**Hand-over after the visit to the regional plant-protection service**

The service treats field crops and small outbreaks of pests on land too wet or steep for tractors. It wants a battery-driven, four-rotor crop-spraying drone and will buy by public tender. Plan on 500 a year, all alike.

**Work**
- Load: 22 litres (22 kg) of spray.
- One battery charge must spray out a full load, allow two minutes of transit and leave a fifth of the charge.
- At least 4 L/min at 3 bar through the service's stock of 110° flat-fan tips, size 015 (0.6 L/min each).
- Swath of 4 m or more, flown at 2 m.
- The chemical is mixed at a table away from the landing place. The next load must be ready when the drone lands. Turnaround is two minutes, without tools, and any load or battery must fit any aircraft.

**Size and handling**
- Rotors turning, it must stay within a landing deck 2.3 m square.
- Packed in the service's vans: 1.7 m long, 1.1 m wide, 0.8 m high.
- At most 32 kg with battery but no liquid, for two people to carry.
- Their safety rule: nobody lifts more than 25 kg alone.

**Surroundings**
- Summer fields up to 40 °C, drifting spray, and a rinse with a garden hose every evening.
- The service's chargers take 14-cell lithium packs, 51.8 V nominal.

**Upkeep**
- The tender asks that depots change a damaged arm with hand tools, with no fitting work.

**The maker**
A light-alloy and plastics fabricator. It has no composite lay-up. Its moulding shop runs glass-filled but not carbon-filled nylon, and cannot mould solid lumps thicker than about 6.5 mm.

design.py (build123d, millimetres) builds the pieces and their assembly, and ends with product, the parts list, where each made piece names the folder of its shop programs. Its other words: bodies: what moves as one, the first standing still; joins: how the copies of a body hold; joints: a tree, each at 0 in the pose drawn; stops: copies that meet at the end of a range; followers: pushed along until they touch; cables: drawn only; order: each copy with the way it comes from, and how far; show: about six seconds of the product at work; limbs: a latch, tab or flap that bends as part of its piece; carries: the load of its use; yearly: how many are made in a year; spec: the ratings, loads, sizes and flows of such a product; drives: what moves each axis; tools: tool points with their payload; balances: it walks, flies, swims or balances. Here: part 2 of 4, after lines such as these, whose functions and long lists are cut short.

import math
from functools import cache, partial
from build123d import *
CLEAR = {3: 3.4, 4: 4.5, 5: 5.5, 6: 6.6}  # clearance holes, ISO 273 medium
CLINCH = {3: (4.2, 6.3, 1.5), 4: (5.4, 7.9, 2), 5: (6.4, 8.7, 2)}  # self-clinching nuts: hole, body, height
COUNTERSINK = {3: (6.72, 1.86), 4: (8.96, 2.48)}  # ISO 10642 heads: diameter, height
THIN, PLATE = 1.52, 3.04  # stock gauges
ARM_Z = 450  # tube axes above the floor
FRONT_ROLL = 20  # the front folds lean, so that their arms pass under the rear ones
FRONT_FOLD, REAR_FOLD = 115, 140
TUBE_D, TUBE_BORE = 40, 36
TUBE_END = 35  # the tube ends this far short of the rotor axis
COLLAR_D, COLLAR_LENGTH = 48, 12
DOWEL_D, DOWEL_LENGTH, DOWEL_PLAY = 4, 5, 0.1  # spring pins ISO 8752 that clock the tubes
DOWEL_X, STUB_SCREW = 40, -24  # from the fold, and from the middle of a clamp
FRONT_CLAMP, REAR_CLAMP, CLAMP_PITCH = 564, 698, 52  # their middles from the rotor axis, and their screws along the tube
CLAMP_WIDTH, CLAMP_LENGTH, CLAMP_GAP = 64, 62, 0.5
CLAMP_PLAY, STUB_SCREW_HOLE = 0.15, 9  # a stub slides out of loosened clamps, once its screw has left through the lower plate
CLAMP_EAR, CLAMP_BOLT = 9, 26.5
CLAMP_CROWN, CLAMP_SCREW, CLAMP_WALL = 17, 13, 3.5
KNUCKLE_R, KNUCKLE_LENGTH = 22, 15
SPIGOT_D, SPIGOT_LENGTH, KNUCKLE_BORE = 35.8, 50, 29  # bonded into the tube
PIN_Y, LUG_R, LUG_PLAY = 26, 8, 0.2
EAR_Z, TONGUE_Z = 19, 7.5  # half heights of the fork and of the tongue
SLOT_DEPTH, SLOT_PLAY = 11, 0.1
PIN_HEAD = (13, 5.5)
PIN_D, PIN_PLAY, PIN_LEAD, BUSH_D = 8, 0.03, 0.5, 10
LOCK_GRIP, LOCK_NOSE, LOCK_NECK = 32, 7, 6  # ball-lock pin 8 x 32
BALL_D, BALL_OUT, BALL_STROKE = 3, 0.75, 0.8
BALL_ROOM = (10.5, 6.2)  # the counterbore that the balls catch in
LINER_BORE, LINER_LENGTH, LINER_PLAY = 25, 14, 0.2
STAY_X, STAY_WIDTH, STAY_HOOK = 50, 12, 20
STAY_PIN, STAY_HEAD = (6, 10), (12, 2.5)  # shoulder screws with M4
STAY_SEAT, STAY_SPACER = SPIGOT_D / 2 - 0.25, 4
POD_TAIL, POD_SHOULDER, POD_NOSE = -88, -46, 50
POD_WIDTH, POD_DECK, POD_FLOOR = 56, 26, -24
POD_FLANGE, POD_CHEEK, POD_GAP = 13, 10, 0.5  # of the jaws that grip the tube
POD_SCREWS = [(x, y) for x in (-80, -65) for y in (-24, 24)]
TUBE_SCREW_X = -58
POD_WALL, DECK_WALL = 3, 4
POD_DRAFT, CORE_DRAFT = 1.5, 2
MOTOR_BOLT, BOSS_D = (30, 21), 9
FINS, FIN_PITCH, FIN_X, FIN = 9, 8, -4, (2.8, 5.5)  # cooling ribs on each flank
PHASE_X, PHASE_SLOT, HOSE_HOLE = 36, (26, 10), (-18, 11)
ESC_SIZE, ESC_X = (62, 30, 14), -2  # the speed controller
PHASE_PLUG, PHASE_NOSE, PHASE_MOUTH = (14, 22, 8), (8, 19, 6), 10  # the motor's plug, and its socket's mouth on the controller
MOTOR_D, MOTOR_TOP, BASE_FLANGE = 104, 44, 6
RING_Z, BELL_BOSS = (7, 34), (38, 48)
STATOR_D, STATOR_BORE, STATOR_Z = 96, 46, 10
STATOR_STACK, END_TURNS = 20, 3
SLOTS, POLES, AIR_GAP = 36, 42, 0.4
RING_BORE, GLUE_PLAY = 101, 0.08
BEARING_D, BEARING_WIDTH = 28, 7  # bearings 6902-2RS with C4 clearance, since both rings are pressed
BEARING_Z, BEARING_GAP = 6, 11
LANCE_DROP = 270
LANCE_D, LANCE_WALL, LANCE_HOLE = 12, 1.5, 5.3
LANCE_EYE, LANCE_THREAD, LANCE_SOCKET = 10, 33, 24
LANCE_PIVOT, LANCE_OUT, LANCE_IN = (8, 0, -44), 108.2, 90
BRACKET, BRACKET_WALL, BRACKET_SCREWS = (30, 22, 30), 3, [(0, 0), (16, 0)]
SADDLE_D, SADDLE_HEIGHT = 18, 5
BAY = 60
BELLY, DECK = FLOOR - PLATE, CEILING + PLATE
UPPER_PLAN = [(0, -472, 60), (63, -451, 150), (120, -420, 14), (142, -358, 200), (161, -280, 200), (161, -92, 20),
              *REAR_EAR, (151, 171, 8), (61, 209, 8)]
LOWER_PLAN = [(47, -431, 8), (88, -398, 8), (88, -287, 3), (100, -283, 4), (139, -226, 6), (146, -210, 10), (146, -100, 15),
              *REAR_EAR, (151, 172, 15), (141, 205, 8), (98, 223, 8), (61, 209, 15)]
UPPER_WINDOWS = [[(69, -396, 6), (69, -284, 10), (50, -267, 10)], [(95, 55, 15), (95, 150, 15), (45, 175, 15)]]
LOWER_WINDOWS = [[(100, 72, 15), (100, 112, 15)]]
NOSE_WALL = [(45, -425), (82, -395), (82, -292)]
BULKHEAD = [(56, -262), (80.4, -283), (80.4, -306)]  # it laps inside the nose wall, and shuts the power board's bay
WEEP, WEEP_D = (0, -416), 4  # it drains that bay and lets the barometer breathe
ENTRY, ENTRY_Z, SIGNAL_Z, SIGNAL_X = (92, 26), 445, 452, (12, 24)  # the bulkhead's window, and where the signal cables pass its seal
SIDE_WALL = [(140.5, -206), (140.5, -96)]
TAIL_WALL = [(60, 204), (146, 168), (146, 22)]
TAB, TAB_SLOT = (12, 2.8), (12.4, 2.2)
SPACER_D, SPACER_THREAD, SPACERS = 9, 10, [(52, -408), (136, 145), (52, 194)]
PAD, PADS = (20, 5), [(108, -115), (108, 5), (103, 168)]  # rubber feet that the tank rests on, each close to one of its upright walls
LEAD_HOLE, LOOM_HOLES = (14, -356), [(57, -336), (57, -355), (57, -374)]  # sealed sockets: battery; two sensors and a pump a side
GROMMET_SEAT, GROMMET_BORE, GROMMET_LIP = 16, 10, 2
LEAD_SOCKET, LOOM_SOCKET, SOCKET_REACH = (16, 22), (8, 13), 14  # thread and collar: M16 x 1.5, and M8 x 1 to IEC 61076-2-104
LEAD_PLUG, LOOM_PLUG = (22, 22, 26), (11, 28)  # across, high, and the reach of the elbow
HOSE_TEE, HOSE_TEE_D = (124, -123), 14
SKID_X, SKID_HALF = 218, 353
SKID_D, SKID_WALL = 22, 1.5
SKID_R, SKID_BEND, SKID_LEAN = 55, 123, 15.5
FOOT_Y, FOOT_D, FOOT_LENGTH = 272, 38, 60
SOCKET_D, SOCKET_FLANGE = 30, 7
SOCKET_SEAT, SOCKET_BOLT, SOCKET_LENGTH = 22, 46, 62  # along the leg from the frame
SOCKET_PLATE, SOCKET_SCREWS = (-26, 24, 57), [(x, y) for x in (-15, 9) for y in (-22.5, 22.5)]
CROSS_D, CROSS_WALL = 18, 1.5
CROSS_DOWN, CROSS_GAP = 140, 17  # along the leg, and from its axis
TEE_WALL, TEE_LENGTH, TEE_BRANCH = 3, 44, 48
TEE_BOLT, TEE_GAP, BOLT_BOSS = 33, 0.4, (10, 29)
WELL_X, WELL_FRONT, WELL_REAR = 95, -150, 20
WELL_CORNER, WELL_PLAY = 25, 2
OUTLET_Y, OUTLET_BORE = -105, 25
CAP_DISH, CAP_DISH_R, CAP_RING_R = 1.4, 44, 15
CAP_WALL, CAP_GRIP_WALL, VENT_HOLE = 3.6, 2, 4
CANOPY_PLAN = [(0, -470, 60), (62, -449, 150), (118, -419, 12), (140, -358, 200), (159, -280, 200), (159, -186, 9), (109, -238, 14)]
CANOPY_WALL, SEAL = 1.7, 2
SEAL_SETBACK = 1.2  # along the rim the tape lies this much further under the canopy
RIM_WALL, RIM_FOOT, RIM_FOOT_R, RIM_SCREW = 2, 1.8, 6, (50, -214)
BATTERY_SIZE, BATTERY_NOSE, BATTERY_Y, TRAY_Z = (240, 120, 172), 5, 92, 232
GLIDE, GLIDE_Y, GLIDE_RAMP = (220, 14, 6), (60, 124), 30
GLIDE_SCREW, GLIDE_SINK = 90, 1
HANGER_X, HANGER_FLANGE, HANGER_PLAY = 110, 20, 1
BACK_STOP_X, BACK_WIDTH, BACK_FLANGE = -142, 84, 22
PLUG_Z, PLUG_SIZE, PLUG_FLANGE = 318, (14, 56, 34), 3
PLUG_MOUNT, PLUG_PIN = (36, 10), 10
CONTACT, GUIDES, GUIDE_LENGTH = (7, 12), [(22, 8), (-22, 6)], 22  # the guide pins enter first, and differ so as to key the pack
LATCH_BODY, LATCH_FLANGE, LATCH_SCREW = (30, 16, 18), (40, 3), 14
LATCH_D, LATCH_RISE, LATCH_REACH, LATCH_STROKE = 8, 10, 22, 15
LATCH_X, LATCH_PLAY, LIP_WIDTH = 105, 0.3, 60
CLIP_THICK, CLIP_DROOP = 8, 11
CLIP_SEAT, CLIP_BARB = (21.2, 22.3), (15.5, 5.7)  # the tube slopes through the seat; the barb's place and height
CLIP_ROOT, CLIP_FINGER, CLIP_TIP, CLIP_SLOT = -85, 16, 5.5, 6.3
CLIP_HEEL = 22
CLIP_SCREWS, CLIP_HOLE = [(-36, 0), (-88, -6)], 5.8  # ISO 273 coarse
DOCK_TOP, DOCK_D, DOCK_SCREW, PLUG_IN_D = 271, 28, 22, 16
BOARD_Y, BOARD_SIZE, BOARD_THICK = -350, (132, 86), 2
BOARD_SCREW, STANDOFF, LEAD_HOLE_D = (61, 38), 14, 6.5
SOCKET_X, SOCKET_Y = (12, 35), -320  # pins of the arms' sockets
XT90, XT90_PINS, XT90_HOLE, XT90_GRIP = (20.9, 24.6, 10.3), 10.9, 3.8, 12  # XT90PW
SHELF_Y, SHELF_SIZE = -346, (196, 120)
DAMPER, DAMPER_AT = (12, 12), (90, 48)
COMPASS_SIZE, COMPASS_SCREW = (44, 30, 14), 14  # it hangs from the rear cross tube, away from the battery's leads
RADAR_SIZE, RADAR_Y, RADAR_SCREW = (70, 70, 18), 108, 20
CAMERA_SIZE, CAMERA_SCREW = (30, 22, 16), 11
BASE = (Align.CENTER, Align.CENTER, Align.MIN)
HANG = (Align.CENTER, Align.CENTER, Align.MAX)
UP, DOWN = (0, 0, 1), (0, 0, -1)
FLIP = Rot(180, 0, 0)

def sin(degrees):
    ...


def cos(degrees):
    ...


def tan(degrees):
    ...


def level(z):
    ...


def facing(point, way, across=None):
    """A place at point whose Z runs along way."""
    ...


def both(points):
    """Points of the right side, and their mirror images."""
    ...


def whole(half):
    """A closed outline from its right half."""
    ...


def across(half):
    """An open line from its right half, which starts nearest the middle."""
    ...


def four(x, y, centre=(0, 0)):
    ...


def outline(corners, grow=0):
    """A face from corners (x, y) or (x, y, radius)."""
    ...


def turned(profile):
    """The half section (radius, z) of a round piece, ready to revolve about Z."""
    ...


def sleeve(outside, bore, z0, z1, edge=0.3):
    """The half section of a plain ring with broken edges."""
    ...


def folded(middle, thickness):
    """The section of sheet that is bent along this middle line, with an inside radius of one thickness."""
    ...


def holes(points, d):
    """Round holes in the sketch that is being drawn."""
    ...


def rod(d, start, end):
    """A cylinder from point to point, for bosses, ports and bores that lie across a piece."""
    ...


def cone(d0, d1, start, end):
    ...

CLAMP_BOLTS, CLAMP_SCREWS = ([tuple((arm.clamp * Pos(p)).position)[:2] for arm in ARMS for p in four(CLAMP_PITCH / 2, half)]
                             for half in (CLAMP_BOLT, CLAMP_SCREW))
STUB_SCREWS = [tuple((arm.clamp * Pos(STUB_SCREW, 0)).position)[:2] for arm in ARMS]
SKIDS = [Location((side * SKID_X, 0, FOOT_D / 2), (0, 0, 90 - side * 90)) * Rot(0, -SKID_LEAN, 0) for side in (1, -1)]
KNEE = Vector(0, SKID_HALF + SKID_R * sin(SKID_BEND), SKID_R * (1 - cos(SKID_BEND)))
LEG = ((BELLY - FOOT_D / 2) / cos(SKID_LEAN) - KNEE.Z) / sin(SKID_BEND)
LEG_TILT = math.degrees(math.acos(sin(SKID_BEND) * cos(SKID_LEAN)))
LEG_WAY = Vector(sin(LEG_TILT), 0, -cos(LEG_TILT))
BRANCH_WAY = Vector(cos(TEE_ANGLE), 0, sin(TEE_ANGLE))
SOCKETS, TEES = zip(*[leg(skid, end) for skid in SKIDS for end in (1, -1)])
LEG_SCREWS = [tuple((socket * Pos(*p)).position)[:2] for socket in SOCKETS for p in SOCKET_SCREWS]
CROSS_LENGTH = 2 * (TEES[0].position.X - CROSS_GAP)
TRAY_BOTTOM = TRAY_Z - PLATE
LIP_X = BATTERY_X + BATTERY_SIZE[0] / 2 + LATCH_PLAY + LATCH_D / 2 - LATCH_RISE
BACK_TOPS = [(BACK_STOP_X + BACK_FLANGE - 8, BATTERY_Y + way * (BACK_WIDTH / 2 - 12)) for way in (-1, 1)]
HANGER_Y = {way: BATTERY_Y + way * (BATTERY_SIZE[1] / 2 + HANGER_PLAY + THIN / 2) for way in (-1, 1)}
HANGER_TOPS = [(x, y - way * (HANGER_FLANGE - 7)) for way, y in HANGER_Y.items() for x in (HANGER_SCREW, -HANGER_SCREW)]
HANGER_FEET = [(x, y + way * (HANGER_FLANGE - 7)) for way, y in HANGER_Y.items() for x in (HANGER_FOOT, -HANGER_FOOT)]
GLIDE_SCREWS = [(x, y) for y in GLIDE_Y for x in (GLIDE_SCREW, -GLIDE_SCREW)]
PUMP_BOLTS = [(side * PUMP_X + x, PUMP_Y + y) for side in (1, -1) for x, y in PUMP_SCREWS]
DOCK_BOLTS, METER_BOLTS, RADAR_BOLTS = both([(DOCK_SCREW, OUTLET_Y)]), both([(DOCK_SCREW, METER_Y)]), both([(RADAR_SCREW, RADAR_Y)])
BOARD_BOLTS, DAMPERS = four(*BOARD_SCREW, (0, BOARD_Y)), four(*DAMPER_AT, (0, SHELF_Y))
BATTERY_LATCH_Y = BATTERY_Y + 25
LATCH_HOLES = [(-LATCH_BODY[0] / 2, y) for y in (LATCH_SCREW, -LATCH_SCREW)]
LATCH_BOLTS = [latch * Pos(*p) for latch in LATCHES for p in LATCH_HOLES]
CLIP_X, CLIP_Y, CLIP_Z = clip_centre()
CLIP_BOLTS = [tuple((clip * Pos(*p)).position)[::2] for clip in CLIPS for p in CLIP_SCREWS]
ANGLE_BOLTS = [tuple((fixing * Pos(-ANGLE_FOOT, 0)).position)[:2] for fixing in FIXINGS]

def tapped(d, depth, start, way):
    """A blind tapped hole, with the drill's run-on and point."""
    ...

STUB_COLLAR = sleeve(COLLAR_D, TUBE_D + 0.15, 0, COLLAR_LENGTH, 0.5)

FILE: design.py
# ================================================================ pod: three die castings; top and clamp grip the tube
def pod_plan(tail, inset=0, nose=POD_NOSE):
    half, corner = POD_WIDTH / 2, 20 if nose == POD_NOSE else 5
    return outline([(tail, -half, 5), (nose, -half, corner), (nose, half, corner), (tail, half, 5)], -inset)


def pod_jaw(flange, nose):
    """Half the barrel round the tube, with its screw flange; open side down."""
    plan = pod_plan(POD_TAIL, 0, nose)
    with BuildPart(mode=Mode.PRIVATE) as jaw:
        add(rod(TUBE_D + 7, (POD_TAIL - 1, 0, 0), (POD_SHOULDER + 2, 0, 0)))
        extrude(plan, TUBE_D, UP, taper=POD_DRAFT, mode=Mode.INTERSECT)
        extrude(plan, flange, UP, taper=POD_DRAFT)
    return jaw.part


def pod_housing(height, wall, jaw=None):
    """Half the housing round the speed controller; open side down."""
    with BuildPart(mode=Mode.PRIVATE) as half:
        extrude(pod_plan(POD_SHOULDER), height, UP, taper=POD_DRAFT)
        with BuildSketch():
            with Locations((FIN_X, 0)):
                with GridLocations(FIN_PITCH, POD_WIDTH + FIN[1] - 2, FINS, 2):
                    RectangleRounded(FIN[0], FIN[1] + 2, 1)
        extrude(amount=height - 1, taper=POD_DRAFT)
        if jaw:
            add(jaw)
        add(pod_room(height - wall), mode=Mode.SUBTRACT)
        with BuildSketch(level(height - wall)) as waists:
            add(holes(four(*MOTOR_BOLT), CLEAR[4]))
        for depth, way in ((height - wall, DOWN), (wall, UP)):
            extrude(waists.sketch, depth, way, taper=-CORE_DRAFT, mode=Mode.SUBTRACT)
    return half.part


def pod_room(depth):
    """The hollow of a half; webs tie the screw bosses to the side walls."""
    x, y = MOTOR_BOLT
    with BuildPart(mode=Mode.PRIVATE) as room:
        with BuildSketch() as plan:
            add(pod_plan(POD_SHOULDER, POD_WALL))
            add(holes(four(x, y), BOSS_D), mode=Mode.SUBTRACT)
            with Locations(*four(x, y + 4)):
                Rectangle(BOSS_D, 8, mode=Mode.SUBTRACT)
            fillet(plan.vertices().filter_by(lambda v: abs(abs(abs(v.X) - x) - BOSS_D / 2) < 0.01 and abs(v.Y) > y + 1), 1.6)
        extrude(plan.face(), depth, UP, taper=POD_DRAFT)
        fillet(room.edges().group_by(Axis.Z)[-1], 0.8)
    return room.part


def tube_seat():
    """The tube's seat and its lead-in; the tube stops on the rear screw bosses."""
    r = TUBE_D / 2
    return facing((0, 0, 0), (1, 0, 0)) * Solid.revolve(turned([
        (0, POD_TAIL - 1), (r + 1.6, POD_TAIL - 1), (r, POD_TAIL + 1), (r, -TUBE_END - 1), (0, -TUBE_END)]), 360, Axis.Z)


@cache
def pod_top_casting():
    band = POD_SCREWS[-1][0] - POD_TAIL - 1
    with BuildPart(mode=Mode.PRIVATE) as top:
        add(pod_housing(POD_DECK, DECK_WALL, pod_jaw(POD_FLANGE, POD_NOSE)))
        for z, width, length in ((POD_FLANGE, TUBE_D + 1, band), (POD_DECK - 1, 28, band - 1.5)):
            with BuildSketch(level(z)):
                with Locations((POD_TAIL + 2 + band / 2, 0)):
                    RectangleRounded(length, width, 2)
        loft()
        add(cone(BOSS_D + 1, BOSS_D, (TUBE_SCREW_X, 0, 18), (TUBE_SCREW_X, 0, COLLAR_D / 2)))
        add(tube_seat(), mode=Mode.SUBTRACT)
        # pilot for the motor, which also backs up its lower bearing
        r, z = BEARING_D / 2 - 0.1, POD_DECK + BEARING_Z - 0.1
        revolve(turned([(r, POD_DECK), (r - 0.2, z), (r - 2, z), (r - 2.4, POD_DECK)]), Axis.Z)
        with BuildSketch(level(POD_DECK)):
            with Locations((PHASE_X, 0)):
                SlotOverall(*PHASE_SLOT, rotation=90)
        extrude(amount=-DECK_WALL, taper=3, mode=Mode.SUBTRACT)
    return top.part


def make_pod_top():
    with BuildPart() as top:
        add(pod_top_casting())
        with Locations(*POD_SCREWS):
            Hole(CLEAR[3] / 2)
        with Locations((TUBE_SCREW_X, 0)):
            Hole(4 / 2)  # M4
    return top.part


@cache
def pod_tub_casting():
    with BuildPart(mode=Mode.PRIVATE) as tub:
        add(pod_housing(-POD_FLOOR, POD_WALL).mirror(Plane.XY))
        add(tube_seat(), mode=Mode.SUBTRACT)
        with BuildSketch(level(POD_FLOOR + 1)):
            add(holes(BRACKET_SCREWS, BOSS_D + 1))
        extrude(amount=8, taper=3)
        with Locations(HOSE_HOLE):
            Hole(GROMMET_SEAT / 2)
    return tub.part


def make_pod_tub():
    with BuildPart() as tub:
        add(pod_tub_casting())
        with Locations(*BRACKET_SCREWS):
            Hole(4 / 2)  # M4
    return tub.part


@cache
def pod_clamp_casting():
    with BuildPart(mode=Mode.PRIVATE) as clamp:
        add(pod_jaw(POD_CHEEK, POD_SHOULDER - POD_GAP).mirror(Plane.XY))
        add(tube_seat(), mode=Mode.SUBTRACT)
        split(bisect_by=level(-POD_GAP), keep=Keep.BOTTOM)
    return clamp.part


def make_pod_clamp():
    with BuildPart() as clamp:
        add(pod_clamp_casting())
        with Locations(*POD_SCREWS):
            Hole(3 / 2)  # M3
    return clamp.part


# ================================================================ lance
def make_lance_bracket():
    """A length of channel, in the pod's coordinates."""
    (x, _, z), (length, width, height) = LANCE_PIVOT, BRACKET
    with BuildPart() as bracket:
        with Locations((x, 0, POD_FLOOR)):
            Box(length, width, height, align=HANG)
        with Locations((x, 0, POD_FLOOR - BRACKET_WALL)):
            Box(length, width - 2 * BRACKET_WALL, height, align=HANG, mode=Mode.SUBTRACT)
        with Locations(*BRACKET_SCREWS):
            Hole(CLEAR[4] / 2)
        add(rod(LANCE_HOLE, (x, -width, z), (x, width, z)), mode=Mode.SUBTRACT)
    return bracket.part


def make_lance():
    """A tube with its pivot at the origin, threaded M12 x 1 at its foot."""
    with BuildPart() as lance:
        with BuildSketch(level(LANCE_EYE)):
            Circle(LANCE_D / 2)
            Circle(LANCE_D / 2 - LANCE_WALL, mode=Mode.SUBTRACT)
        extrude(amount=-LANCE_EYE - LANCE_DROP)
        add(rod(LANCE_HOLE, (0, -LANCE_D, 0), (0, LANCE_D, 0)), mode=Mode.SUBTRACT)
    return lance.part


# ================================================================ folding joint: X along the arm, 0 at the joint's faces
STOP_R = round(PIN_Y + (LUG_R - SLOT_DEPTH * sin(REAR_FOLD)) / cos(REAR_FOLD), 1)  # the tongue's ear meets this edge when the arm is folded
KNUCKLE_END = KNUCKLE_LENGTH + SPIGOT_LENGTH
KNUCKLE_TURNED = [(SPIGOT_D / 2 - 0.8, KNUCKLE_END), (SPIGOT_D / 2, KNUCKLE_END - 0.8), (SPIGOT_D / 2, KNUCKLE_LENGTH),
                  (KNUCKLE_R - 0.5, KNUCKLE_LENGTH),
                  (STOP_R, SLOT_DEPTH), (PIN_Y + LUG_R + 6, LUG_R - 1)]


def knuckle_section():
    """The extrusion that both halves are cut from."""
    with BuildSketch(mode=Mode.PRIVATE) as section:
        Circle(KNUCKLE_R)
        RectangleRounded(2 * (PIN_Y + LUG_R), 2 * EAR_Z, 1)
        Circle(KNUCKLE_BORE / 2, mode=Mode.SUBTRACT)
    return section.face()


def knuckle(way):
    """Spigot, collar and two round-nosed ears; the spigot points along way * X."""
    with BuildPart(mode=Mode.PRIVATE) as blank:
        extrude(Plane.YZ.offset(-way * LUG_R) * knuckle_section(), KNUCKLE_END + LUG_R, (way, 0, 0))
        envelope = [(0, KNUCKLE_END), *KNUCKLE_TURNED, (KNUCKLE_TURNED[-1][0], -LUG_R), (0, -LUG_R)]
        revolve(outline([(way * x, r) for r, x in envelope]), Axis.X, mode=Mode.INTERSECT)
        with BuildSketch():
            with Locations((way * KNUCKLE_END / 2, 0)):
                Rectangle(KNUCKLE_END, 2 * (PIN_Y + LUG_R))
            add(holes([(0, PIN_Y), (0, -PIN_Y)], 2 * LUG_R))
        extrude(amount=KNUCKLE_R + 1, both=True, mode=Mode.INTERSECT)
        add(rod(DOWEL_D, (way * DOWEL_X, -KNUCKLE_R, 0), (way * DOWEL_X, KNUCKLE_R, 0)), mode=Mode.SUBTRACT)
        with Locations(facing((way * STAY_X, 0, -KNUCKLE_R), DOWN)):
            CounterBoreHole(4 / 2, STAY_PIN[0] / 2, KNUCKLE_R - STAY_SEAT, KNUCKLE_R)  # M4
    return blank.part


def make_fork():
    with BuildPart() as fork:
        add(knuckle(-1))
        Box(2 * SLOT_DEPTH, 4 * PIN_Y, 2 * (TONGUE_Z + SLOT_PLAY), mode=Mode.SUBTRACT)
        with Locations((0, PIN_Y, EAR_Z), (0, -PIN_Y, EAR_Z)):
            CounterSinkHole(PIN_D / 2, PIN_D / 2 + PIN_LEAD, counter_sink_angle=90)
        with Locations((0, PIN_Y, -EAR_Z), (0, -PIN_Y, -EAR_Z)):
            Cylinder(BALL_ROOM[0] / 2, BALL_ROOM[1], align=BASE, mode=Mode.SUBTRACT)
    return fork.part


TONGUE_FLAT = PIN_Y - LUG_R - LUG_PLAY


def make_tongue():
    """Its bushes are reamed after pressing, through the fork and with the joint shut; the two then stay a pair."""
    with BuildPart() as tongue:
        add(knuckle(1))
        with BuildSketch(Plane.YZ.offset(-LUG_R)):
            with Locations(*four(TONGUE_FLAT + 15, TONGUE_Z + 15)):
                Rectangle(30, 30)
        extrude(amount=LUG_R + KNUCKLE_LENGTH, mode=Mode.SUBTRACT)
        with Locations((0, PIN_Y, TONGUE_Z), (0, -PIN_Y, TONGUE_Z)):
            CounterSinkHole(BUSH_D / 2, BUSH_D / 2 + PIN_LEAD, counter_sink_angle=90)
    return tongue.part


LINER_MOUTH = 1.5


def make_fold_liner():
    """Keeps the lines off the metal where they bend and slide. Z = 0 is its mouth.."""
    r, q, draft = (KNUCKLE_BORE - LINER_PLAY) / 2, LINER_BORE / 2, LINER_LENGTH * tan(1)
    with BuildPart() as liner:
        revolve(turned([(q, 0, LINER_MOUTH), (r, 0), (r - draft, LINER_LENGTH), (q + draft, LINER_LENGTH, 1)]), Axis.Z)
    return liner.part


# From the stay's pivot on the fork to its catch on the folded tongue, for the right arm.
STAY_SPAN = Vector(STAY_X, PIN_Y).rotate(Axis.Z, -REAR_FOLD) + Vector(STAY_X, -PIN_Y)
STAY_LENGTH, STAY_SWING = round(STAY_SPAN.length, 1), round(STAY_SPAN.get_angle(Vector(-1, 0)), 1)


def make_stay():
    """It turns about the origin, toward +Y."""
    r, mouth = STAY_PIN[0] / 2 + 0.15, STAY_HOOK / 2
    with BuildPart() as stay:
        with BuildSketch() as plan:
            with Locations((STAY_LENGTH / 2, 0)):
                SlotCenterToCenter(STAY_LENGTH, STAY_WIDTH)
            with Locations((STAY_LENGTH, 0)):
                Circle(mouth)
            fillet(plan.vertices().filter_by(lambda v: STAY_LENGTH - mouth < v.X < STAY_LENGTH), 5)
            add(holes([(0, 0), (STAY_LENGTH, 0)], 2 * r), mode=Mode.SUBTRACT)
            add(outline([(STAY_LENGTH + x, y) for x, y in ((-r, 0), (r, 0), (r, mouth), (-r - 1, mouth))]), mode=Mode.SUBTRACT)
        extrude(amount=PLATE / 2, both=True)
    return stay.part


def make_stub_collar():
    """Sets how far a rear stub stands out of its clamps."""
    with BuildPart() as collar:
        revolve(turned(STUB_COLLAR), Axis.Z)
        add(rod(4, (0, 0, COLLAR_LENGTH / 2), (COLLAR_D, 0, COLLAR_LENGTH / 2)), mode=Mode.SUBTRACT)  # M4
    return collar.part


def clamp_section():
    """The extrusion that both halves of a clamp are cut from: two ears, a saddle, and two ribs that the plate is screwed to."""
    half, saddle, rib = CLAMP_WIDTH / 2, TUBE_D / 2 + CLAMP_WALL, 2 * CLAMP_SCREW - CLAMP_CROWN
    with BuildSketch(mode=Mode.PRIVATE) as section:
        add(outline(whole([(half, CLAMP_GAP, 1), (half, CLAMP_EAR, 1), (saddle - 1.5, CLAMP_EAR, 1), (CLAMP_CROWN, 2 * CLAMP_EAR, 5),
                           (CLAMP_CROWN, BAY / 2, 1), (rib, BAY / 2, 1), (rib, saddle, 1)])))
        Circle((TUBE_D + CLAMP_PLAY) / 2, mode=Mode.SUBTRACT)
    return section.face()


def arm_clamp(hole):
    """Half a split clamp, long enough to hand the arm's bending on to both plates."""
    with BuildPart(mode=Mode.PRIVATE) as clamp:
        extrude(clamp_section(), CLAMP_LENGTH / 2, both=True)
        for half, d in ((CLAMP_BOLT, hole), (CLAMP_SCREW, 4)):  # M4 for the plate
            for x, z in four(half, CLAMP_PITCH / 2):
                add(rod(d, (x, 0, z), (x, BAY, z)), mode=Mode.SUBTRACT)
    return clamp.part


def make_upper_clamp():
    with BuildPart() as clamp:
        add(arm_clamp(CLEAR[4]))
    return clamp.part


def make_lower_clamp():
    with BuildPart() as clamp:
        add(arm_clamp(4))  # M4
        add(rod(4, (0, 0, STUB_SCREW), (0, BAY, STUB_SCREW)), mode=Mode.SUBTRACT)  # M4
    return clamp.part


# ================================================================ centre frame
WALL_LINES = {"nose": across(NOSE_WALL), "tail": across(TAIL_WALL), "right": SIDE_WALL, "left": [(-x, y) for x, y in SIDE_WALL],
              "bulkhead": across(BULKHEAD)}


def tabs(line):
    """Where a wall's tabs stand in the plates: one on a short face, two on a long one, none on a lap."""
    places = []
    for a, b in zip(line, line[1:]):
        a, b = Vector(a), Vector(b)
        for share in (0.2, 0.8) if (b - a).length > 100 else (0.5,) if (b - a).length > 40 else ():
            places.append(Location(a + (b - a) * share, math.degrees(math.atan2((b - a).Y, (b - a).X))))
    return places


def frame_plate(plan, windows, bores):
    x, front, rear, corner = WELL_X + WELL_PLAY, WELL_FRONT - WELL_PLAY, WELL_REAR + WELL_PLAY, WELL_CORNER + 1
    with BuildSketch(mode=Mode.PRIVATE) as plate:
        add(outline(whole(plan)))
        for window in [[(x - corner, front, 8), (x, front + corner, 8), (x, rear, 8)], *windows]:
            add(outline(whole(window)), mode=Mode.SUBTRACT)
        for points, d in [(CLAMP_SCREWS + both(SPACERS), CLEAR[4]), *bores]:
            add(holes(points, d), mode=Mode.SUBTRACT)
        with Locations(*[place for line in WALL_LINES.values() for place in tabs(line)]):
            Rectangle(*TAB_SLOT, mode=Mode.SUBTRACT)
    return plate.face()


def make_upper_plate():
    with BuildPart() as plate:
        extrude(frame_plate(UPPER_PLAN, UPPER_WINDOWS, [
            (ANGLE_BOLTS + both([RIM_SCREW]), CLINCH[3][0]), (DAMPERS, CLEAR[3]), (CLAMP_BOLTS, CLEAR[4])]), PLATE, UP)  # the last for a key
        with Locations(*[(*p, PLATE) for p in CLAMP_SCREWS]):
            CounterSinkHole(CLEAR[4] / 2, COUNTERSINK[4][0] / 2, counter_sink_angle=90)
    return plate.part


def make_lower_plate():
    with BuildPart() as plate:
        extrude(frame_plate(LOWER_PLAN, LOWER_WINDOWS, [
            (LEG_SCREWS, CLINCH[5][0]), ([tuple(p.position)[:2] for p in LATCH_BOLTS[:4]], CLINCH[4][0]), (HANGER_TOPS + BACK_TOPS, CLEAR[4]),
            (BOARD_BOLTS + GLIDE_SCREWS, CLINCH[3][0]), (both([LEAD_HOLE]), LEAD_SOCKET[0] + 0.5), (both(LOOM_HOLES), LOOM_SOCKET[0] + 0.5),
            (both([HOSE_TEE]), HOSE_TEE_D + 0.3), ([WEEP], WEEP_D), (STUB_SCREWS, STUB_SCREW_HOLE)]), PLATE, UP)
    return plate.part


def bay_wall(line):
    """A web between the plates, held by its tabs; Z = 0 is its middle."""
    with BuildPart(mode=Mode.PRIVATE) as wall:
        extrude(folded(line, THIN), BAY / 2, both=True)
        with Locations(*tabs(line)):
            Box(TAB[0], THIN, BAY + 2 * TAB[1])
    return wall.part


def make_nose_wall():
    y = NOSE_WALL[0][1]
    with BuildPart() as wall:
        add(bay_wall(WALL_LINES["nose"]))
        for x, d in ((0, 14), (CAMERA_SCREW, CLEAR[3]), (-CAMERA_SCREW, CLEAR[3])):
            add(rod(d, (x, y - 2, 0), (x, y + 2, 0)), mode=Mode.SUBTRACT)
    return wall.part


def make_bulkhead():
    with BuildPart() as wall:
        add(bay_wall(WALL_LINES["bulkhead"]))
        with BuildSketch(Plane.XZ.offset(-BULKHEAD[0][1])):
            with Locations((0, ENTRY_Z - ARM_Z)):
                RectangleRounded(*ENTRY, 4)
        extrude(amount=THIN, both=True, mode=Mode.SUBTRACT)
    return wall.part


def make_side_wall():
    with BuildPart() as wall:
        add(bay_wall([(0, y) for _, y in SIDE_WALL]))
    return wall.part


def make_tail_wall():
    with BuildPart() as wall:
        add(bay_wall(WALL_LINES["tail"]))
    return wall.part


def make_spacer():
    with BuildPart() as spacer:
        Cylinder(SPACER_D / 2, BAY, align=BASE)
        chamfer(spacer.edges().filter_by(GeomType.CIRCLE), 0.4)
        add(tapped(4, SPACER_THREAD, (0, 0, 0), UP), mode=Mode.SUBTRACT)
        add(tapped(4, SPACER_THREAD, (0, 0, BAY), DOWN), mode=Mode.SUBTRACT)
    return spacer.part


def make_avionics_shelf():
    with BuildPart() as shelf:
        with BuildSketch():
            RectangleRounded(*SHELF_SIZE, 10)
            add(holes(four(*DAMPER_AT), CLEAR[3]), mode=Mode.SUBTRACT)
        extrude(amount=THIN)
    return shelf.part


def make_power_board():
    with BuildPart() as board:
        with BuildSketch():
            RectangleRounded(*BOARD_SIZE, 4)
            add(holes(four(*BOARD_SCREW), 3.2), mode=Mode.SUBTRACT)
            add(holes([(x, y - BOARD_Y) for x, y in both([LEAD_HOLE])], LEAD_HOLE_D), mode=Mode.SUBTRACT)
            add(holes(both([(x + way * XT90_PINS / 2, SOCKET_Y - BOARD_Y) for x in SOCKET_X for way in (1, -1)]), XT90_HOLE), mode=Mode.SUBTRACT)
        extrude(amount=BOARD_THICK)
    return board.part


# ================================================================ battery bay
def hanger_line(way):
    y, top, foot = HANGER_Y[way], BELLY - THIN / 2, TRAY_Z + THIN / 2
    return [(y - way * HANGER_FLANGE, top), (y, top), (y, foot), (y + way * HANGER_FLANGE, foot)]


def hanger(way, ear=()):
    """A Z of sheet that hangs the tray from the frame."""
    with BuildPart(mode=Mode.PRIVATE) as sheet:
        extrude(Plane.YZ * folded(hanger_line(way), THIN), CLIP_X, both=True)
        with BuildSketch(Plane.XZ):
            add(outline(whole([(HANGER_X, TRAY_Z - 1), *ear, (HANGER_X, BELLY + 1)])))
            with Locations(*both([(HANGER_X / 2 + 2, (TRAY_Z + BELLY) / 2)])):
                RectangleRounded(HANGER_X - 42, BELLY - TRAY_Z - 56, 15, mode=Mode.SUBTRACT)
            add(holes(CLIP_BOLTS, 5), mode=Mode.SUBTRACT)
        extrude(amount=300, both=True, mode=Mode.INTERSECT)
        with Locations(*HANGER_TOPS, *HANGER_FEET):
            Cylinder(CLINCH[4][0] / 2, 2 * DECK, mode=Mode.SUBTRACT)
    return sheet.part


def make_front_hanger():
    """Its ears carry the stowage clips."""
    tip = round(CLIP_BOLTS[0][0]) + 9
    with BuildPart() as sheet:
        add(hanger(-1, [(HANGER_X, CLIP_Z - 45, 8), (tip, CLIP_Z - 20, 6), (tip, CLIP_Z + 20, 6), (HANGER_X, CLIP_Z + 22, 8)]))
    return sheet.part


def make_rear_hanger():
    with BuildPart() as sheet:
        add(hanger(1))
    return sheet.part


TRAY_LINE = [(BACK_STOP_X + BACK_FLANGE, BELLY - PLATE / 2), (BACK_STOP_X - PLATE / 2, BELLY - PLATE / 2),
             (BACK_STOP_X - PLATE / 2, TRAY_Z - PLATE / 2),
             (LIP_X - PLATE / 2, TRAY_Z - PLATE / 2), (LIP_X - PLATE / 2, TRAY_BOTTOM - LATCH_BODY[0])]
PLUG_BOLTS = four(*PLUG_MOUNT, (BATTERY_Y, PLUG_Z))


def make_belly_tray():
    """Floor of the battery bay, with the back wall that braces it and the latch's lip; pumps, meter, dock and radar hang from it."""
    rear, tongue, side, back = HANGER_Y[1] + HANGER_FLANGE, OUTLET_Y - 22, HANGER_X + 1, BACK_STOP_X - 2 * PLATE
    stop, lip = ([middle - width / 2, middle + width / 2] for middle, width in ((BATTERY_Y, BACK_WIDTH), (BATTERY_LATCH_Y, LIP_WIDTH)))
    plan = [(32, tongue, 10), (32, -20, 15), (side, 8, 8), (side, lip[0]), (LIP_X + 1, lip[0]), (LIP_X + 1, lip[1]), (side, lip[1]), (side, rear, 8),
            (-side, rear, 8), (-side, stop[1]), (back, stop[1]), (back, stop[0]), (-side, stop[0]), (-side, 8, 8), (-32, -20, 15), (-32, tongue, 10)]
    with BuildPart() as tray:
        extrude(Plane.XZ * folded(TRAY_LINE, PLATE), 200, both=True)
        with BuildSketch():
            add(outline(plan))
            add(holes(HANGER_FEET + PUMP_BOLTS + DOCK_BOLTS, CLEAR[4]), mode=Mode.SUBTRACT)
            add(holes(METER_BOLTS + RADAR_BOLTS, CLEAR[3]), mode=Mode.SUBTRACT)
            add(holes(GLIDE_SCREWS, CLINCH[3][0]), mode=Mode.SUBTRACT)
            add(holes([(0, OUTLET_Y)], DOCK_D + 1), mode=Mode.SUBTRACT)
        extrude(amount=DECK, mode=Mode.INTERSECT)
        with BuildSketch(Plane.YZ.offset(BACK_STOP_X)):
            add(holes(PLUG_BOLTS, CLEAR[3]))
        extrude(amount=-PLATE, mode=Mode.SUBTRACT)
        with BuildSketch(level(BELLY)):
            add(holes(BACK_TOPS, CLINCH[4][0]))
        extrude(amount=-PLATE, mode=Mode.SUBTRACT)
        with Locations(*LATCH_BOLTS[4:]):
            Hole(CLINCH[4][0] / 2, PLATE)
    return tray.part


def make_glide():
    """Two carry the battery and two hold it down; the ramps face the bay's mouth."""
    half, width, height = GLIDE[0] / 2, *GLIDE[1:]
    with BuildPart() as glide:
        with BuildSketch(Plane.XZ):
            Polygon((-half, 0), (half, 0), (half - height / tan(GLIDE_RAMP), height), (-half, height), align=None)
        extrude(amount=width / 2, both=True)
        with Locations(*both([(GLIDE_SCREW, 0, height)])):
            CounterSinkHole(CLEAR[3] / 2, COUNTERSINK[3][0] / 2 + GLIDE_SINK, counter_sink_angle=90)
    return glide.part


def make_stowage_clip():
    """The tube comes in from +X, over the barb of a tapered finger. That gives 5 mm under 45 N, at 0.7 % strain, and holds the tube against 22 N."""
    (back, seat), (barb, rise) = CLIP_SEAT, CLIP_BARB
    heel, under, slot, jaw = CLIP_ROOT - CLIP_HEEL, -seat - CLIP_FINGER, CLIP_SLOT - seat, seat + 10
    with BuildPart() as clip:
        with BuildSketch():
            add(outline([(20, seat + 4, 2), (20, jaw, 3), (-28, jaw, 10), (heel, -1, 6), (heel, under, 4), (CLIP_ROOT, under, 20),
                         (30, -seat - CLIP_TIP, 1), (30, -seat - 2.7, 1), (barb, rise - seat, 2), (barb - rise, -seat, 2), (CLIP_ROOT, -seat, 3),
                         (CLIP_ROOT, slot, 3), (-15.5, slot, 1), (-back, -8, 10), (-back, seat, 19), (10, seat, 4)]))
            add(holes(CLIP_SCREWS, CLIP_HOLE), mode=Mode.SUBTRACT)
        extrude(amount=CLIP_THICK / 2, both=True)
    return clip.part


# ================================================================ landing gear
def skid_bolts():
    """Cross holes of a skid's legs, as places whose Z runs along the bolt."""
    home = SKIDS[0].inverse()
    sockets = [home * socket * facing(LEG_WAY * SOCKET_BOLT, (0, 1, 0)) for socket in SOCKETS[:2]]
    return sockets + [home * tee * facing((0, 0, 0), (0, 1, 0)) for tee in TEES[:2]]


def make_skid():
    top = KNEE + Vector(0, cos(SKID_BEND), sin(SKID_BEND)) * (LEG - SOCKET_SEAT)
    corner = SKID_HALF + SKID_R * tan(SKID_BEND / 2)
    with BuildPart() as skid:
        with BuildLine(Plane.YZ) as path:
            FilletPolyline((-top.Y, top.Z), (-corner, 0), (corner, 0), (top.Y, top.Z), radius=SKID_R)
        with BuildSketch(Plane(path.wire() @ 0, z_dir=path.wire() % 0)):
            Circle(SKID_D / 2)
            Circle(SKID_D / 2 - SKID_WALL, mode=Mode.SUBTRACT)
        sweep(path=path.wire())
        with Locations(*skid_bolts()):
            Cylinder(CLEAR[4] / 2, 2 * SKID_D, mode=Mode.SUBTRACT)
    return skid.part


SOCKET_BOSS = SOCKET_D + 3  # over the bolt's seats


def socket_bore():
    """The leg's seat, and the smaller core that runs on through the flange."""
    r = SKID_D / 2
    return facing((0, 0, 0), LEG_WAY) * Solid.revolve(turned([
        (0, -15), (r - 2.2, -15), (r - 1.3, SOCKET_SEAT), (r + 0.03, SOCKET_SEAT), (r + 0.45, SOCKET_LENGTH - 1), (r + 1.2, SOCKET_LENGTH),
        (0, SOCKET_LENGTH)]), 360, Axis.Z)

@cache
def socket_casting():
    """Z = 0 lies against the frame; the die opens along the leg."""
    heel, toe, width = SOCKET_PLATE
    with BuildPart(mode=Mode.PRIVATE) as socket:
        for depth, inset in ((0, 0), (SOCKET_FLANGE, 0.4)):
            with BuildSketch(Plane(LEG_WAY * depth / cos(LEG_TILT))):
                with Locations(((heel + toe) / 2, 0)):
                    RectangleRounded(toe - heel - 2 * inset, width - 2 * inset, 6 - inset)
        loft()
        add(cone(SOCKET_D + 2, SOCKET_D - 1, LEG_WAY * -12, LEG_WAY * SOCKET_LENGTH))
        with BuildSketch(Plane(LEG_WAY * -6, x_dir=(0, 1, 0), z_dir=LEG_WAY)):
            RectangleRounded(SOCKET_BOSS + 2 * (SOCKET_BOLT + 6) * tan(1), 11, 2)
        extrude(amount=SOCKET_BOLT + 13, taper=1)
        split(bisect_by=Plane.XY, keep=Keep.BOTTOM)
        add(socket_bore(), mode=Mode.SUBTRACT)
    return socket.part


def make_leg_socket():
    with BuildPart() as socket:
        add(socket_casting())
        with Locations(*SOCKET_SCREWS):
            Hole(CLEAR[5] / 2, SOCKET_FLANGE)
        with Locations(facing(LEG_WAY * SOCKET_BOLT, (0, 1, 0))):
            Cylinder(CLEAR[4] / 2, 2 * SOCKET_D, mode=Mode.SUBTRACT)
    return socket.part


TEE_BOLTS = [Vector(0, 0, 0), BRANCH_WAY * TEE_BOLT]


def tee_seats(beyond=0):
    """The room for the leg and for the cross tube."""
    half = TEE_LENGTH / 2 + beyond
    return rod(SKID_D, (0, 0, -half), (0, 0, half)) + rod(CROSS_D, (0, 0, 0), BRANCH_WAY * (TEE_BRANCH + beyond))


def tee_half(way):
    """Half a tee clamp, on the side of way * Y."""
    r, half, edge = SKID_D / 2 + TEE_WALL, TEE_LENGTH / 2, 0.3
    with BuildPart(mode=Mode.PRIVATE) as tee:
        revolve(turned([(0, -half - edge), (r, -half + edge), (r, half - edge), (0, half + edge)]), Axis.Z)
        add(facing((0, 0, 0), BRANCH_WAY) * Solid.revolve(turned([(0, 0), (CROSS_D / 2 + TEE_WALL, 0),
                                                                  (CROSS_D / 2 + TEE_WALL, TEE_BRANCH - edge), (0, TEE_BRANCH + edge)]), 360, Axis.Z))
        for point in TEE_BOLTS:
            add(cone(BOLT_BOSS[0] + 1, BOLT_BOSS[0], point, point + Vector(0, way * BOLT_BOSS[1] / 2, 0)))
            add(rod(CLEAR[4], point, point + Vector(0, way * BOLT_BOSS[1], 0)), mode=Mode.SUBTRACT)
        add(tee_seats(1), mode=Mode.SUBTRACT)
        split(bisect_by=Plane((0, way * TEE_GAP, 0), z_dir=(0, way, 0)))
    return tee.part


def make_left_tee_half():
    with BuildPart() as half:
        add(tee_half(1))
    return half.part


def make_right_tee_half():
    with BuildPart() as half:
        add(tee_half(-1))
    return half.part


CROSS_BOLT = CROSS_LENGTH / 2 + CROSS_GAP - TEE_BOLT
CROSS_TUBES = [facing((0, tee.position.Y, tee.position.Z), Plane(tee).y_dir, (1, 0, 0)) for tee in TEES[:2]]
COMPASS = Pos(CROSS_TUBES[0].position)
COMPASS_BOLTS = [COMPASS * Pos(x, 0, CROSS_D / 2) for x in (COMPASS_SCREW, -COMPASS_SCREW)]
COMPASS_HOLES = [CROSS_TUBES[0].inverse() * place for place in COMPASS_BOLTS]


def make_cross_tube():
    with BuildPart() as tube:
        with BuildSketch(Plane.YZ):
            Circle(CROSS_D / 2)
            Circle(CROSS_D / 2 - CROSS_WALL, mode=Mode.SUBTRACT)
        extrude(amount=CROSS_LENGTH / 2, both=True)
        with Locations(*both([(CROSS_BOLT, 0)])):
            Hole(CLEAR[4] / 2)
        with Locations(*COMPASS_HOLES):
            Hole(CLEAR[3] / 2)
    return tube.part


FOOT_BORE = SKID_D - 0.6


def make_foot():
    """A ribbed rubber sleeve, stretched over the skid."""
    r, half = FOOT_D / 2, FOOT_LENGTH / 2
    side = [(r, 5), (r - 3, 8), (r - 3, half - 14), (r, half - 11), (r, half - 3), (r - 4, half), (FOOT_BORE / 2, half)]
    with BuildPart() as foot:
        revolve(turned([*side, *[(x, -z) for x, z in reversed(side)]]), Axis.Z)
    return foot.part


# ================================================================ standard parts
HEADS = {"cap": {3: (5.5, 3, 2.5), 4: (7, 4, 3), 5: (8.5, 5, 4), 6: (10, 6, 5)}, "button": {3: (5.7, 1.65, 2), 4: (7.6, 2.2, 2.5)},
         "sunk": {3: (*COUNTERSINK[3], 2), 4: (*COUNTERSINK[4], 2.5)}}
# across flats, height of the hexagon, height in all
NUTS = {4: (7, 3.2, 5), 5: (8, 4.7, 6.2), 6: (10, 5.2, 7), 8: (13, 4, 4), 12: (18, 6, 6), 14: (21, 7, 7), 16: (19, 3, 3)}


def key_socket(across_flats, top, depth):
    with BuildPart(mode=Mode.PRIVATE) as socket:
        with BuildSketch(level(top)):
            RegularPolygon(across_flats / 2, 6, major_radius=False)
        extrude(amount=-depth)
    return socket.part


@cache
def make_screw(kind, d, length):
    """ISO 4762 (cap), ISO 7380 (button) or ISO 10642 (sunk)."""
    head, height, key = HEADS[kind][d]
    r, top = head / 2, 0 if kind == "sunk" else height
    side = {"cap": [(d / 2, 0), (r, 0), (r, 0.9 * top), (0.9 * r, top)],
            "button": [(d / 2, 0), (r, 0), (r, 0.15 * top), (0.8 * r, 0.7 * top), (0.41 * r, top)],
            "sunk": [(d / 2, d / 2 - r), (r, 0)]}[kind]
    with BuildPart() as screw:
        revolve(turned([(0, -length), (0.39 * d, -length), (d / 2, 0.12 * d - length), *side, (0, top)]), Axis.Z)
        add(key_socket(key, top, 0.6 * height), mode=Mode.SUBTRACT)
    return screw.part


STAY_THREAD = STAY_SEAT - KNUCKLE_BORE / 2


def make_shoulder_screw(d, length, m, thread, head, key):
    """Z = 0 is the end of the shoulder, with the thread below it."""
    r, rim, top = (d - PIN_PLAY) / 2, head[0] / 2, length + head[1]
    with BuildPart() as screw:
        revolve(turned([(0, -thread), (0.4 * m, -thread), (m / 2, 0.1 * m - thread), (m / 2, 0), (r, 0), (r, length), (rim, length), (rim, top - 0.6),
                        (rim - 0.6, top), (0, top)]), Axis.Z)
        add(key_socket(key, top, 0.6 * head[1]), mode=Mode.SUBTRACT)
    return screw.part


BALL_R = PIN_D / 2 + BALL_OUT - BALL_D / 2
BALL_Z = -LOCK_GRIP - math.sqrt((BALL_D / 2) ** 2 - (PIN_D / 2 - BALL_R) ** 2)
BALLS = [facing((way * BALL_R, 0, BALL_Z), (-way, 0, 0)) for way in (1, -1)]


def make_lock_pin():
    """Z = 0 lies on the fork. A sprung spindle holds the balls out until the button is pressed; both are drawn solid"""
    r, rim, tip, top = (PIN_D - PIN_PLAY) / 2, PIN_HEAD[0] / 2, -LOCK_GRIP - LOCK_NOSE, LOCK_NECK + PIN_HEAD[1]
    race = BALL_D / 2 + 0.03
    with BuildPart() as pin:
        revolve(turned([(0, tip), (r - 1, tip), (r, tip + 1.5), (r, 0), (rim, 0), (rim, 2), (r, 3.5), (r, LOCK_NECK), (rim, top - 3), (rim, top, 0.8),
                        (3, top), (3, top + 3, 1), (0, top + 3)]), Axis.Z)
        with Locations(*BALLS):
            add(Solid.revolve(turned([(0, -race), (race, -race, race - 0.01), (race, BALL_STROKE + race, race - 0.01), (0, BALL_STROKE + race)]),
                              360, Axis.Z), mode=Mode.SUBTRACT)
    return pin.part


def make_lock_ball():
    with BuildPart() as ball:
        Sphere(BALL_D / 2)
    return ball.part


def make_fold_bush():
    with BuildPart() as bush:
        revolve(turned(sleeve(BUSH_D + 0.04, PIN_D + PIN_PLAY, -TONGUE_Z, TONGUE_Z)), Axis.Z)
    return bush.part


def make_carbon_tube(arm, start, end, bores):
    """In the fold's coordinates. Two dowels pin it to its spigot; each further bore is (x, 1 on top or -1 beneath, diameter)."""
    spigot, up, rolls = math.copysign(DOWEL_X, end), 180 if arm.front else 0, (FRONT_ROLL, -FRONT_ROLL) if arm.front else (0,)
    with BuildPart() as tube:
        add(rod(TUBE_D, (start, 0, 0), (end, 0, 0)))
        add(rod(TUBE_BORE, (start, 0, 0), (end, 0, 0)), mode=Mode.SUBTRACT)
        add(rod(DOWEL_D, (spigot, -TUBE_D, 0), (spigot, TUBE_D, 0)), mode=Mode.SUBTRACT)
        for x, way, d in bores:
            for roll in rolls:  # a front tube is drilled for either side
                add(rod(d, (x, 0, 0), (x, TUBE_D * sin(up + roll), way * TUBE_D * cos(up + roll))), mode=Mode.SUBTRACT)
    return tube.part


def make_stub(arm):
    clamp, hole = arm.reach - (FRONT_CLAMP if arm.front else REAR_CLAMP), DOWEL_D + DOWEL_PLAY
    rear = [(clamp + (CLAMP_LENGTH + COLLAR_LENGTH) / 2, 1, hole), (-STAY_X, -1, STAY_PIN[0] + DOWEL_PLAY)]
    return make_carbon_tube(arm, -KNUCKLE_LENGTH - arm.stub, -KNUCKLE_LENGTH, [(clamp + STUB_SCREW, -1, hole), *([] if arm.front else rear)])


def make_arm_tube(arm):
    rear = [(STAY_X, -1, STAY_PIN[0] + DOWEL_PLAY)]
    return make_carbon_tube(arm, KNUCKLE_LENGTH, arm.reach - TUBE_END,
                            [(arm.reach + TUBE_SCREW_X, 1, DOWEL_D + DOWEL_PLAY), *([] if arm.front else rear)])


@cache
def make_nut(d):
    across_flats, height, top = NUTS[d]
    with BuildPart() as nut:
        with BuildSketch():
            RegularPolygon(across_flats / 2, 6, major_radius=False)
        extrude(amount=height)
        Cylinder(across_flats / 2 - 0.4, top, align=BASE)
        Hole(d / 2)
    return nut.part


@cache
def make_ring(outside, bore, height):
    """Washers, bushes, bearing rings, standoffs and plain tubes."""
    with BuildPart() as ring:
        Cylinder(outside / 2, height, align=BASE)
        Hole(bore / 2)
    return ring.part


@cache
def make_clinch_nut(d):
    shank, body, height = CLINCH[d]
    with BuildPart() as nut:
        Cylinder(body / 2, height, align=BASE)
        Cylinder(shank / 2, 0.9, align=HANG)
        Hole(d / 2)
    return nut.part


@cache
def make_stud(d, length):
    with BuildPart() as stud:
        Cylinder(d / 2, length, align=BASE)
        chamfer(stud.edges().sort_by(Axis.Z)[-1], 0.12 * d)
    return stud.part


def make_tank_pad():
    d, height = PAD
    with BuildPart() as pad:
        Cone(0.42 * d, d / 2, height, align=HANG)
    return pad.part


def make_key_plug():
    """Shuts a key hole in the upper plate; Z = 0 lies on the deck."""
    with BuildPart() as plug:
        Cylinder(3.5, 1.5, align=BASE)
        Cylinder(CLEAR[4] / 2, PLATE, align=HANG)
    return plug.part


@cache
def make_grommet(bore, hole, panel):
    r, seat = bore / 2, hole / 2
    with BuildPart() as grommet:
        revolve(turned([(r, -GROMMET_LIP), (seat + 0.5, -GROMMET_LIP), (seat + 1.5, 0), (seat, 0), (seat, panel), (seat + 1.5, panel),
                        (seat + 0.5, panel + GROMMET_LIP), (r, panel + GROMMET_LIP)]), Axis.Z)
    return grommet.part


def make_entry_seal():
    """A split rubber block in the bulkhead's window, with a hole for each wire; Z runs through the wall."""
    power = [(x + way * XT90_PINS / 2, BOARD_TOP + XT90[2] / 2 - ENTRY_Z) for x in SOCKET_X for way in (1, -1)]
    with BuildPart() as seal:
        with BuildSketch():
            RectangleRounded(*ENTRY, 4)
        extrude(amount=THIN / 2, both=True)
        with BuildSketch(level(THIN / 2), level(-THIN / 2 - GROMMET_LIP)):
            RectangleRounded(ENTRY[0] + 3, ENTRY[1] + 3, 5.5)
        extrude(amount=GROMMET_LIP)
        for points, d in ((power, 5.5), ([(x, SIGNAL_Z - ENTRY_Z) for x in SIGNAL_X], 4)):
            with Locations(*both(points)):
                Hole(d / 2)
    return seal.part


@cache
def make_o_ring(bore, cord):
    with BuildPart() as ring:
        Torus((bore + cord) / 2, cord / 2)
    return ring.part


def make_saddle_washer():
    """Z = 0 is its flat face; the tube lies along X."""
    middle = BRACKET[1] / 2 - BRACKET_WALL
    with BuildPart() as washer:
        Cylinder(SADDLE_D / 2, SADDLE_HEIGHT, align=BASE)
        add(rod(LANCE_D, (-SADDLE_D, 0, middle), (SADDLE_D, 0, middle)), mode=Mode.SUBTRACT)
        Hole(LANCE_HOLE / 2)
    return washer.part


def make_canopy_seal():
    """Foam tape, drawn at its free height; it runs unbroken under the canopy's whole edge."""
    plan = whole(CANOPY_PLAN[:-2] + [(x, y - SEAL_SETBACK, r) for x, y, r in CANOPY_PLAN[-2:]])
    with BuildPart() as seal:
        with BuildSketch():
            add(outline(plan, 1.2))
            add(outline(plan, -1.8), mode=Mode.SUBTRACT)
        extrude(amount=SEAL + 0.7, dir=UP)
    return seal.part


def make_vent_valve():
    r, top = VENT_HOLE / 2 + 0.05, CAP_WALL - CAP_DISH
    with BuildPart() as valve:
        revolve(turned([(0, -1.5), (3, -1.5), (7, -0.4), (7, 0), (r, 0), (r, top), (r + 0.6, top), (r - 0.5, top + 1.5), (0, top + 1.5)]), Axis.Z)
    return valve.part


def make_damper():
    d, height = DAMPER
    with BuildPart() as damper:
        revolve(turned([(0, 5.5), (1.5, 5.5), (1.5, 0), (d / 2, 0), (d / 2, 2), (d / 2 - 1.5, height / 2, 3), (d / 2, height - 2), (d / 2, height),
                        (1.5, height), (1.5, height - 5.5), (0, height - 5.5)]), Axis.Z)
    return damper.part


# ================================================================ bought units
def make_stator():
    """Wound laminations, in the motor's coordinates."""
    yoke, tips, middle = STATOR_BORE / 2 + 8, STATOR_D / 2 - 2, STATOR_Z + STATOR_STACK / 2
    with BuildPart(mode=Mode.PRIVATE) as tooth:
        with Locations((yoke - 0.5, 0, middle)):
            Box(tips - yoke + 0.5, 5, STATOR_STACK + 2 * END_TURNS, align=(Align.MIN, Align.CENTER, Align.CENTER))
            Box(STATOR_D / 2 - yoke + 0.4, 4, STATOR_STACK, align=(Align.MIN, Align.CENTER, Align.CENTER))
    with BuildPart() as stator:
        with Locations((0, 0, middle)):
            Cylinder(yoke, STATOR_STACK)
            with PolarLocations(0, SLOTS):
                add(Pos(0, 0, -middle) * tooth.part)
        Hole(STATOR_BORE / 2)
    return stator.part


def make_magnet_ring():
    face = STATOR_D / 2 + AIR_GAP
    with BuildPart() as ring:
        revolve(turned(sleeve(MOTOR_D, RING_BORE, *RING_Z)), Axis.Z)
        with BuildSketch(level(STATOR_Z)):
            with PolarLocations(face, POLES):
                Rectangle(RING_BORE / 2 - face + 0.2, 6, align=(Align.MIN, Align.CENTER))
        extrude(amount=STATOR_STACK)
    return ring.part


@cache
def make_case(size, corner=3, taps=(), d=3):
    """A potted module on Z = 0, with tapped holes in that face."""
    with BuildPart() as case:
        Box(*size, align=BASE)
        fillet(case.edges().filter_by(Axis.Z), corner)
        for point in taps:
            add(rod(d, (*point, 0), (*point, 8)), mode=Mode.SUBTRACT)
    return case.part


def make_puck(d, height):
    with BuildPart() as puck:
        Cylinder(d / 2, height, align=BASE)
        fillet(puck.edges().sort_by(Axis.Z)[-1], height / 4)
    return puck.part


CAMERA_TAPS, RADAR_TAPS, FLANGE_TAPS, COMPASS_TAPS = (tuple(both([(x, 0)])) for x in (CAMERA_SCREW, RADAR_SCREW, DOCK_SCREW, COMPASS_SCREW))
PHASE_FACE = facing((PHASE_MOUTH, 0, ESC_SIZE[2] + PHASE_PLUG[2] / 2 + 1), (1, 0, 0), (0, 1, 0))


def phase_section(size, grip=0):
    """Keyed by one cut corner."""
    x, y = size[1] / 2, size[2] / 2
    return outline([(-x, -y, y - 0.5), (x, -y, 0.5), (x, y - 2.5), (x - 2.5, y), (-x, y, y - 0.5)], grip)


def make_speed_controller():
    """Z = 0 is glued to the pod's deck; the motor's socket stands on the other face."""
    with BuildPart() as controller:
        add(make_case(ESC_SIZE))
        with Locations(PHASE_FACE):
            Box(PHASE_PLUG[1] + 2, PHASE_PLUG[2] + 2, 2 * PHASE_NOSE[0], align=HANG)
        extrude(PHASE_FACE * phase_section(PHASE_NOSE), PHASE_NOSE[0], (-1, 0, 0), mode=Mode.SUBTRACT)
    return controller.part


def make_phase_plug():
    with BuildPart() as plug:
        with BuildSketch():
            SlotOverall(*PHASE_PLUG[1:])
        extrude(amount=PHASE_PLUG[0])
        extrude(phase_section(PHASE_NOSE, 0.02), PHASE_NOSE[0], DOWN)
    return plug.part


def make_compass():
    """It lies in a saddle under the cross tube, whose axis is X."""
    with BuildPart() as compass:
        add(Pos(0, 0, 2 - CROSS_D / 2) * FLIP * make_case(COMPASS_SIZE))
        add(rod(CROSS_D, (-COMPASS_SIZE[0], 0, 0), (COMPASS_SIZE[0], 0, 0)), mode=Mode.SUBTRACT)
        with Locations(*COMPASS_TAPS):
            Hole(3 / 2, CROSS_D / 2 + 9)
    return compass.part


def make_board_socket(d, collar):
    """Soldered under the power board. Z = 0 is its sealing face, which its nut draws onto the lower plate."""
    with BuildPart() as socket:
        Cylinder(collar / 2, STANDOFF - PLATE, align=BASE)
        Cylinder(d / 2, SOCKET_REACH, align=HANG)
        chamfer(socket.edges().sort_by(Axis.Z)[0], 0.5)
    return socket.part


def make_lead_socket():
    with BuildPart() as socket:
        add(make_board_socket(*LEAD_SOCKET))
        Cylinder(LEAD_HOLE_D / 2 - 0.1, STANDOFF - PLATE + BOARD_THICK + 1, align=BASE)
        with Locations((0, 0, -SOCKET_REACH)):
            Cylinder(12 / 2, SOCKET_REACH, align=BASE, mode=Mode.SUBTRACT)
    return socket.part


def make_lead_plug():
    """Z = 0 meets the socket's mouth; the lead leaves toward +Y."""
    d, height, reach = LEAD_PLUG
    with BuildPart() as plug:
        Cylinder(d / 2, height, align=HANG)
        Cylinder(12.04 / 2, SOCKET_REACH - 1, align=BASE)
        add(rod(15, (0, 0, -height / 2), (0, reach, -height / 2)))
    return plug.part


def make_loom_plug():
    """Z = 0 meets the socket's mouth; its coupling ring is drawn solid with it"""
    (d, height), ring = LOOM_PLUG, 6
    with BuildPart() as plug:
        revolve(turned([(0, 0), (LOOM_SOCKET[0] / 2, 0), (LOOM_SOCKET[0] / 2, ring), (d / 2, ring), (d / 2, -height / 2), (3.5, -height),
                        (0, -height)]), Axis.Z)
    return plug.part


def latch_rod(d, start, end):
    return rod(d, (start, 0, LATCH_RISE), (end, 0, LATCH_RISE))


def make_latch_case():
    length, width, height = LATCH_BODY
    with BuildPart() as case:
        with Locations((-length / 2, 0)):
            Box(length, *LATCH_FLANGE, align=BASE)
            Box(length, width, height, align=BASE)
        add(latch_rod(LATCH_D + 0.1, 0, -length), mode=Mode.SUBTRACT)
        add(latch_rod(LATCH_D + 3.4, -3, -6 - LATCH_STROKE), mode=Mode.SUBTRACT)
        with Locations(*LATCH_HOLES):
            Hole(CLEAR[4] / 2)
    return case.part


def make_latch_bolt():
    """Drawn shot. Its spring, and the notch in which its lever rests while it is drawn back, are left out"""
    tail = -LATCH_BODY[0] - 10
    with BuildPart() as bolt:
        add(latch_rod(LATCH_D, tail, LATCH_REACH))
        chamfer(bolt.edges().filter_by(GeomType.CIRCLE), 1)
        add(latch_rod(LATCH_D + 3, -3, -6))
        add(rod(5, (tail + 5, 0, LATCH_RISE), (tail + 5, 0, LATCH_RISE + 24)))
    return bolt.part


def make_camera():
    """The lens looks along -Z through the wall."""
    with BuildPart() as camera:
        add(make_case(CAMERA_SIZE, 3, CAMERA_TAPS))
        Cylinder(13 / 2, 8, align=HANG)
    return camera.part


def make_arm_socket():
    """XT90PW on the board; its pins stand at the origin and its mouth faces +Y."""
    width, length, height = XT90
    with BuildPart() as socket:
        with Locations((0, length, 0)):
            Box(width, length - 4.6, height, align=(Align.CENTER, Align.MAX, Align.MIN))
        with Locations(*both([(XT90_PINS / 2, 1.5, 0)])):
            Box(3, 6.4, 6.5, align=BASE)
        add(plug_nose(), mode=Mode.SUBTRACT)
    return socket.part


def plug_nose(grip=0):
    """The keyed nose of an XT90, in its socket's coordinates."""
    width, length, height = XT90
    x, top = width / 2 - 1, height - 1
    return Solid.extrude(Plane.XZ.offset(-length) * outline([(-x, 1), (x - 2.5, 1), (x, 3.5), (x, top - 2.5), (x - 2.5, top), (-x, top)], grip),
                         (0, -11, 0))


def make_arm_plug():
    width, length, height = XT90
    with BuildPart() as plug:
        with Locations((0, length, 0)):
            Box(width, XT90_GRIP, height, align=(Align.CENTER, Align.MIN, Align.MIN))
        add(plug_nose(0.02))
    return plug.part


def make_battery_socket():
    """Z = 0 lies on four rubber mounts, so that it follows the pack; the pins point along Z."""
    depth, width, height = PLUG_SIZE
    with BuildPart() as socket:
        add(make_case((width, height, depth), 4))
        add(make_case((BACK_WIDTH, height, PLUG_FLANGE), 4))
        with Locations(*four(*PLUG_MOUNT)):
            Hole(CLEAR[3] / 2)
        with Locations(*both([(PLUG_PIN, 0, depth)])):
            Cylinder(CONTACT[0] / 2, CONTACT[1], align=BASE)
        for x, d in GUIDES:
            add(rod(d, (x, 0, depth), (x, 0, depth + GUIDE_LENGTH - 6)))
            add(cone(d, d - 4.5, (x, 0, depth + GUIDE_LENGTH - 6), (x, 0, depth + GUIDE_LENGTH)))
    return socket.part
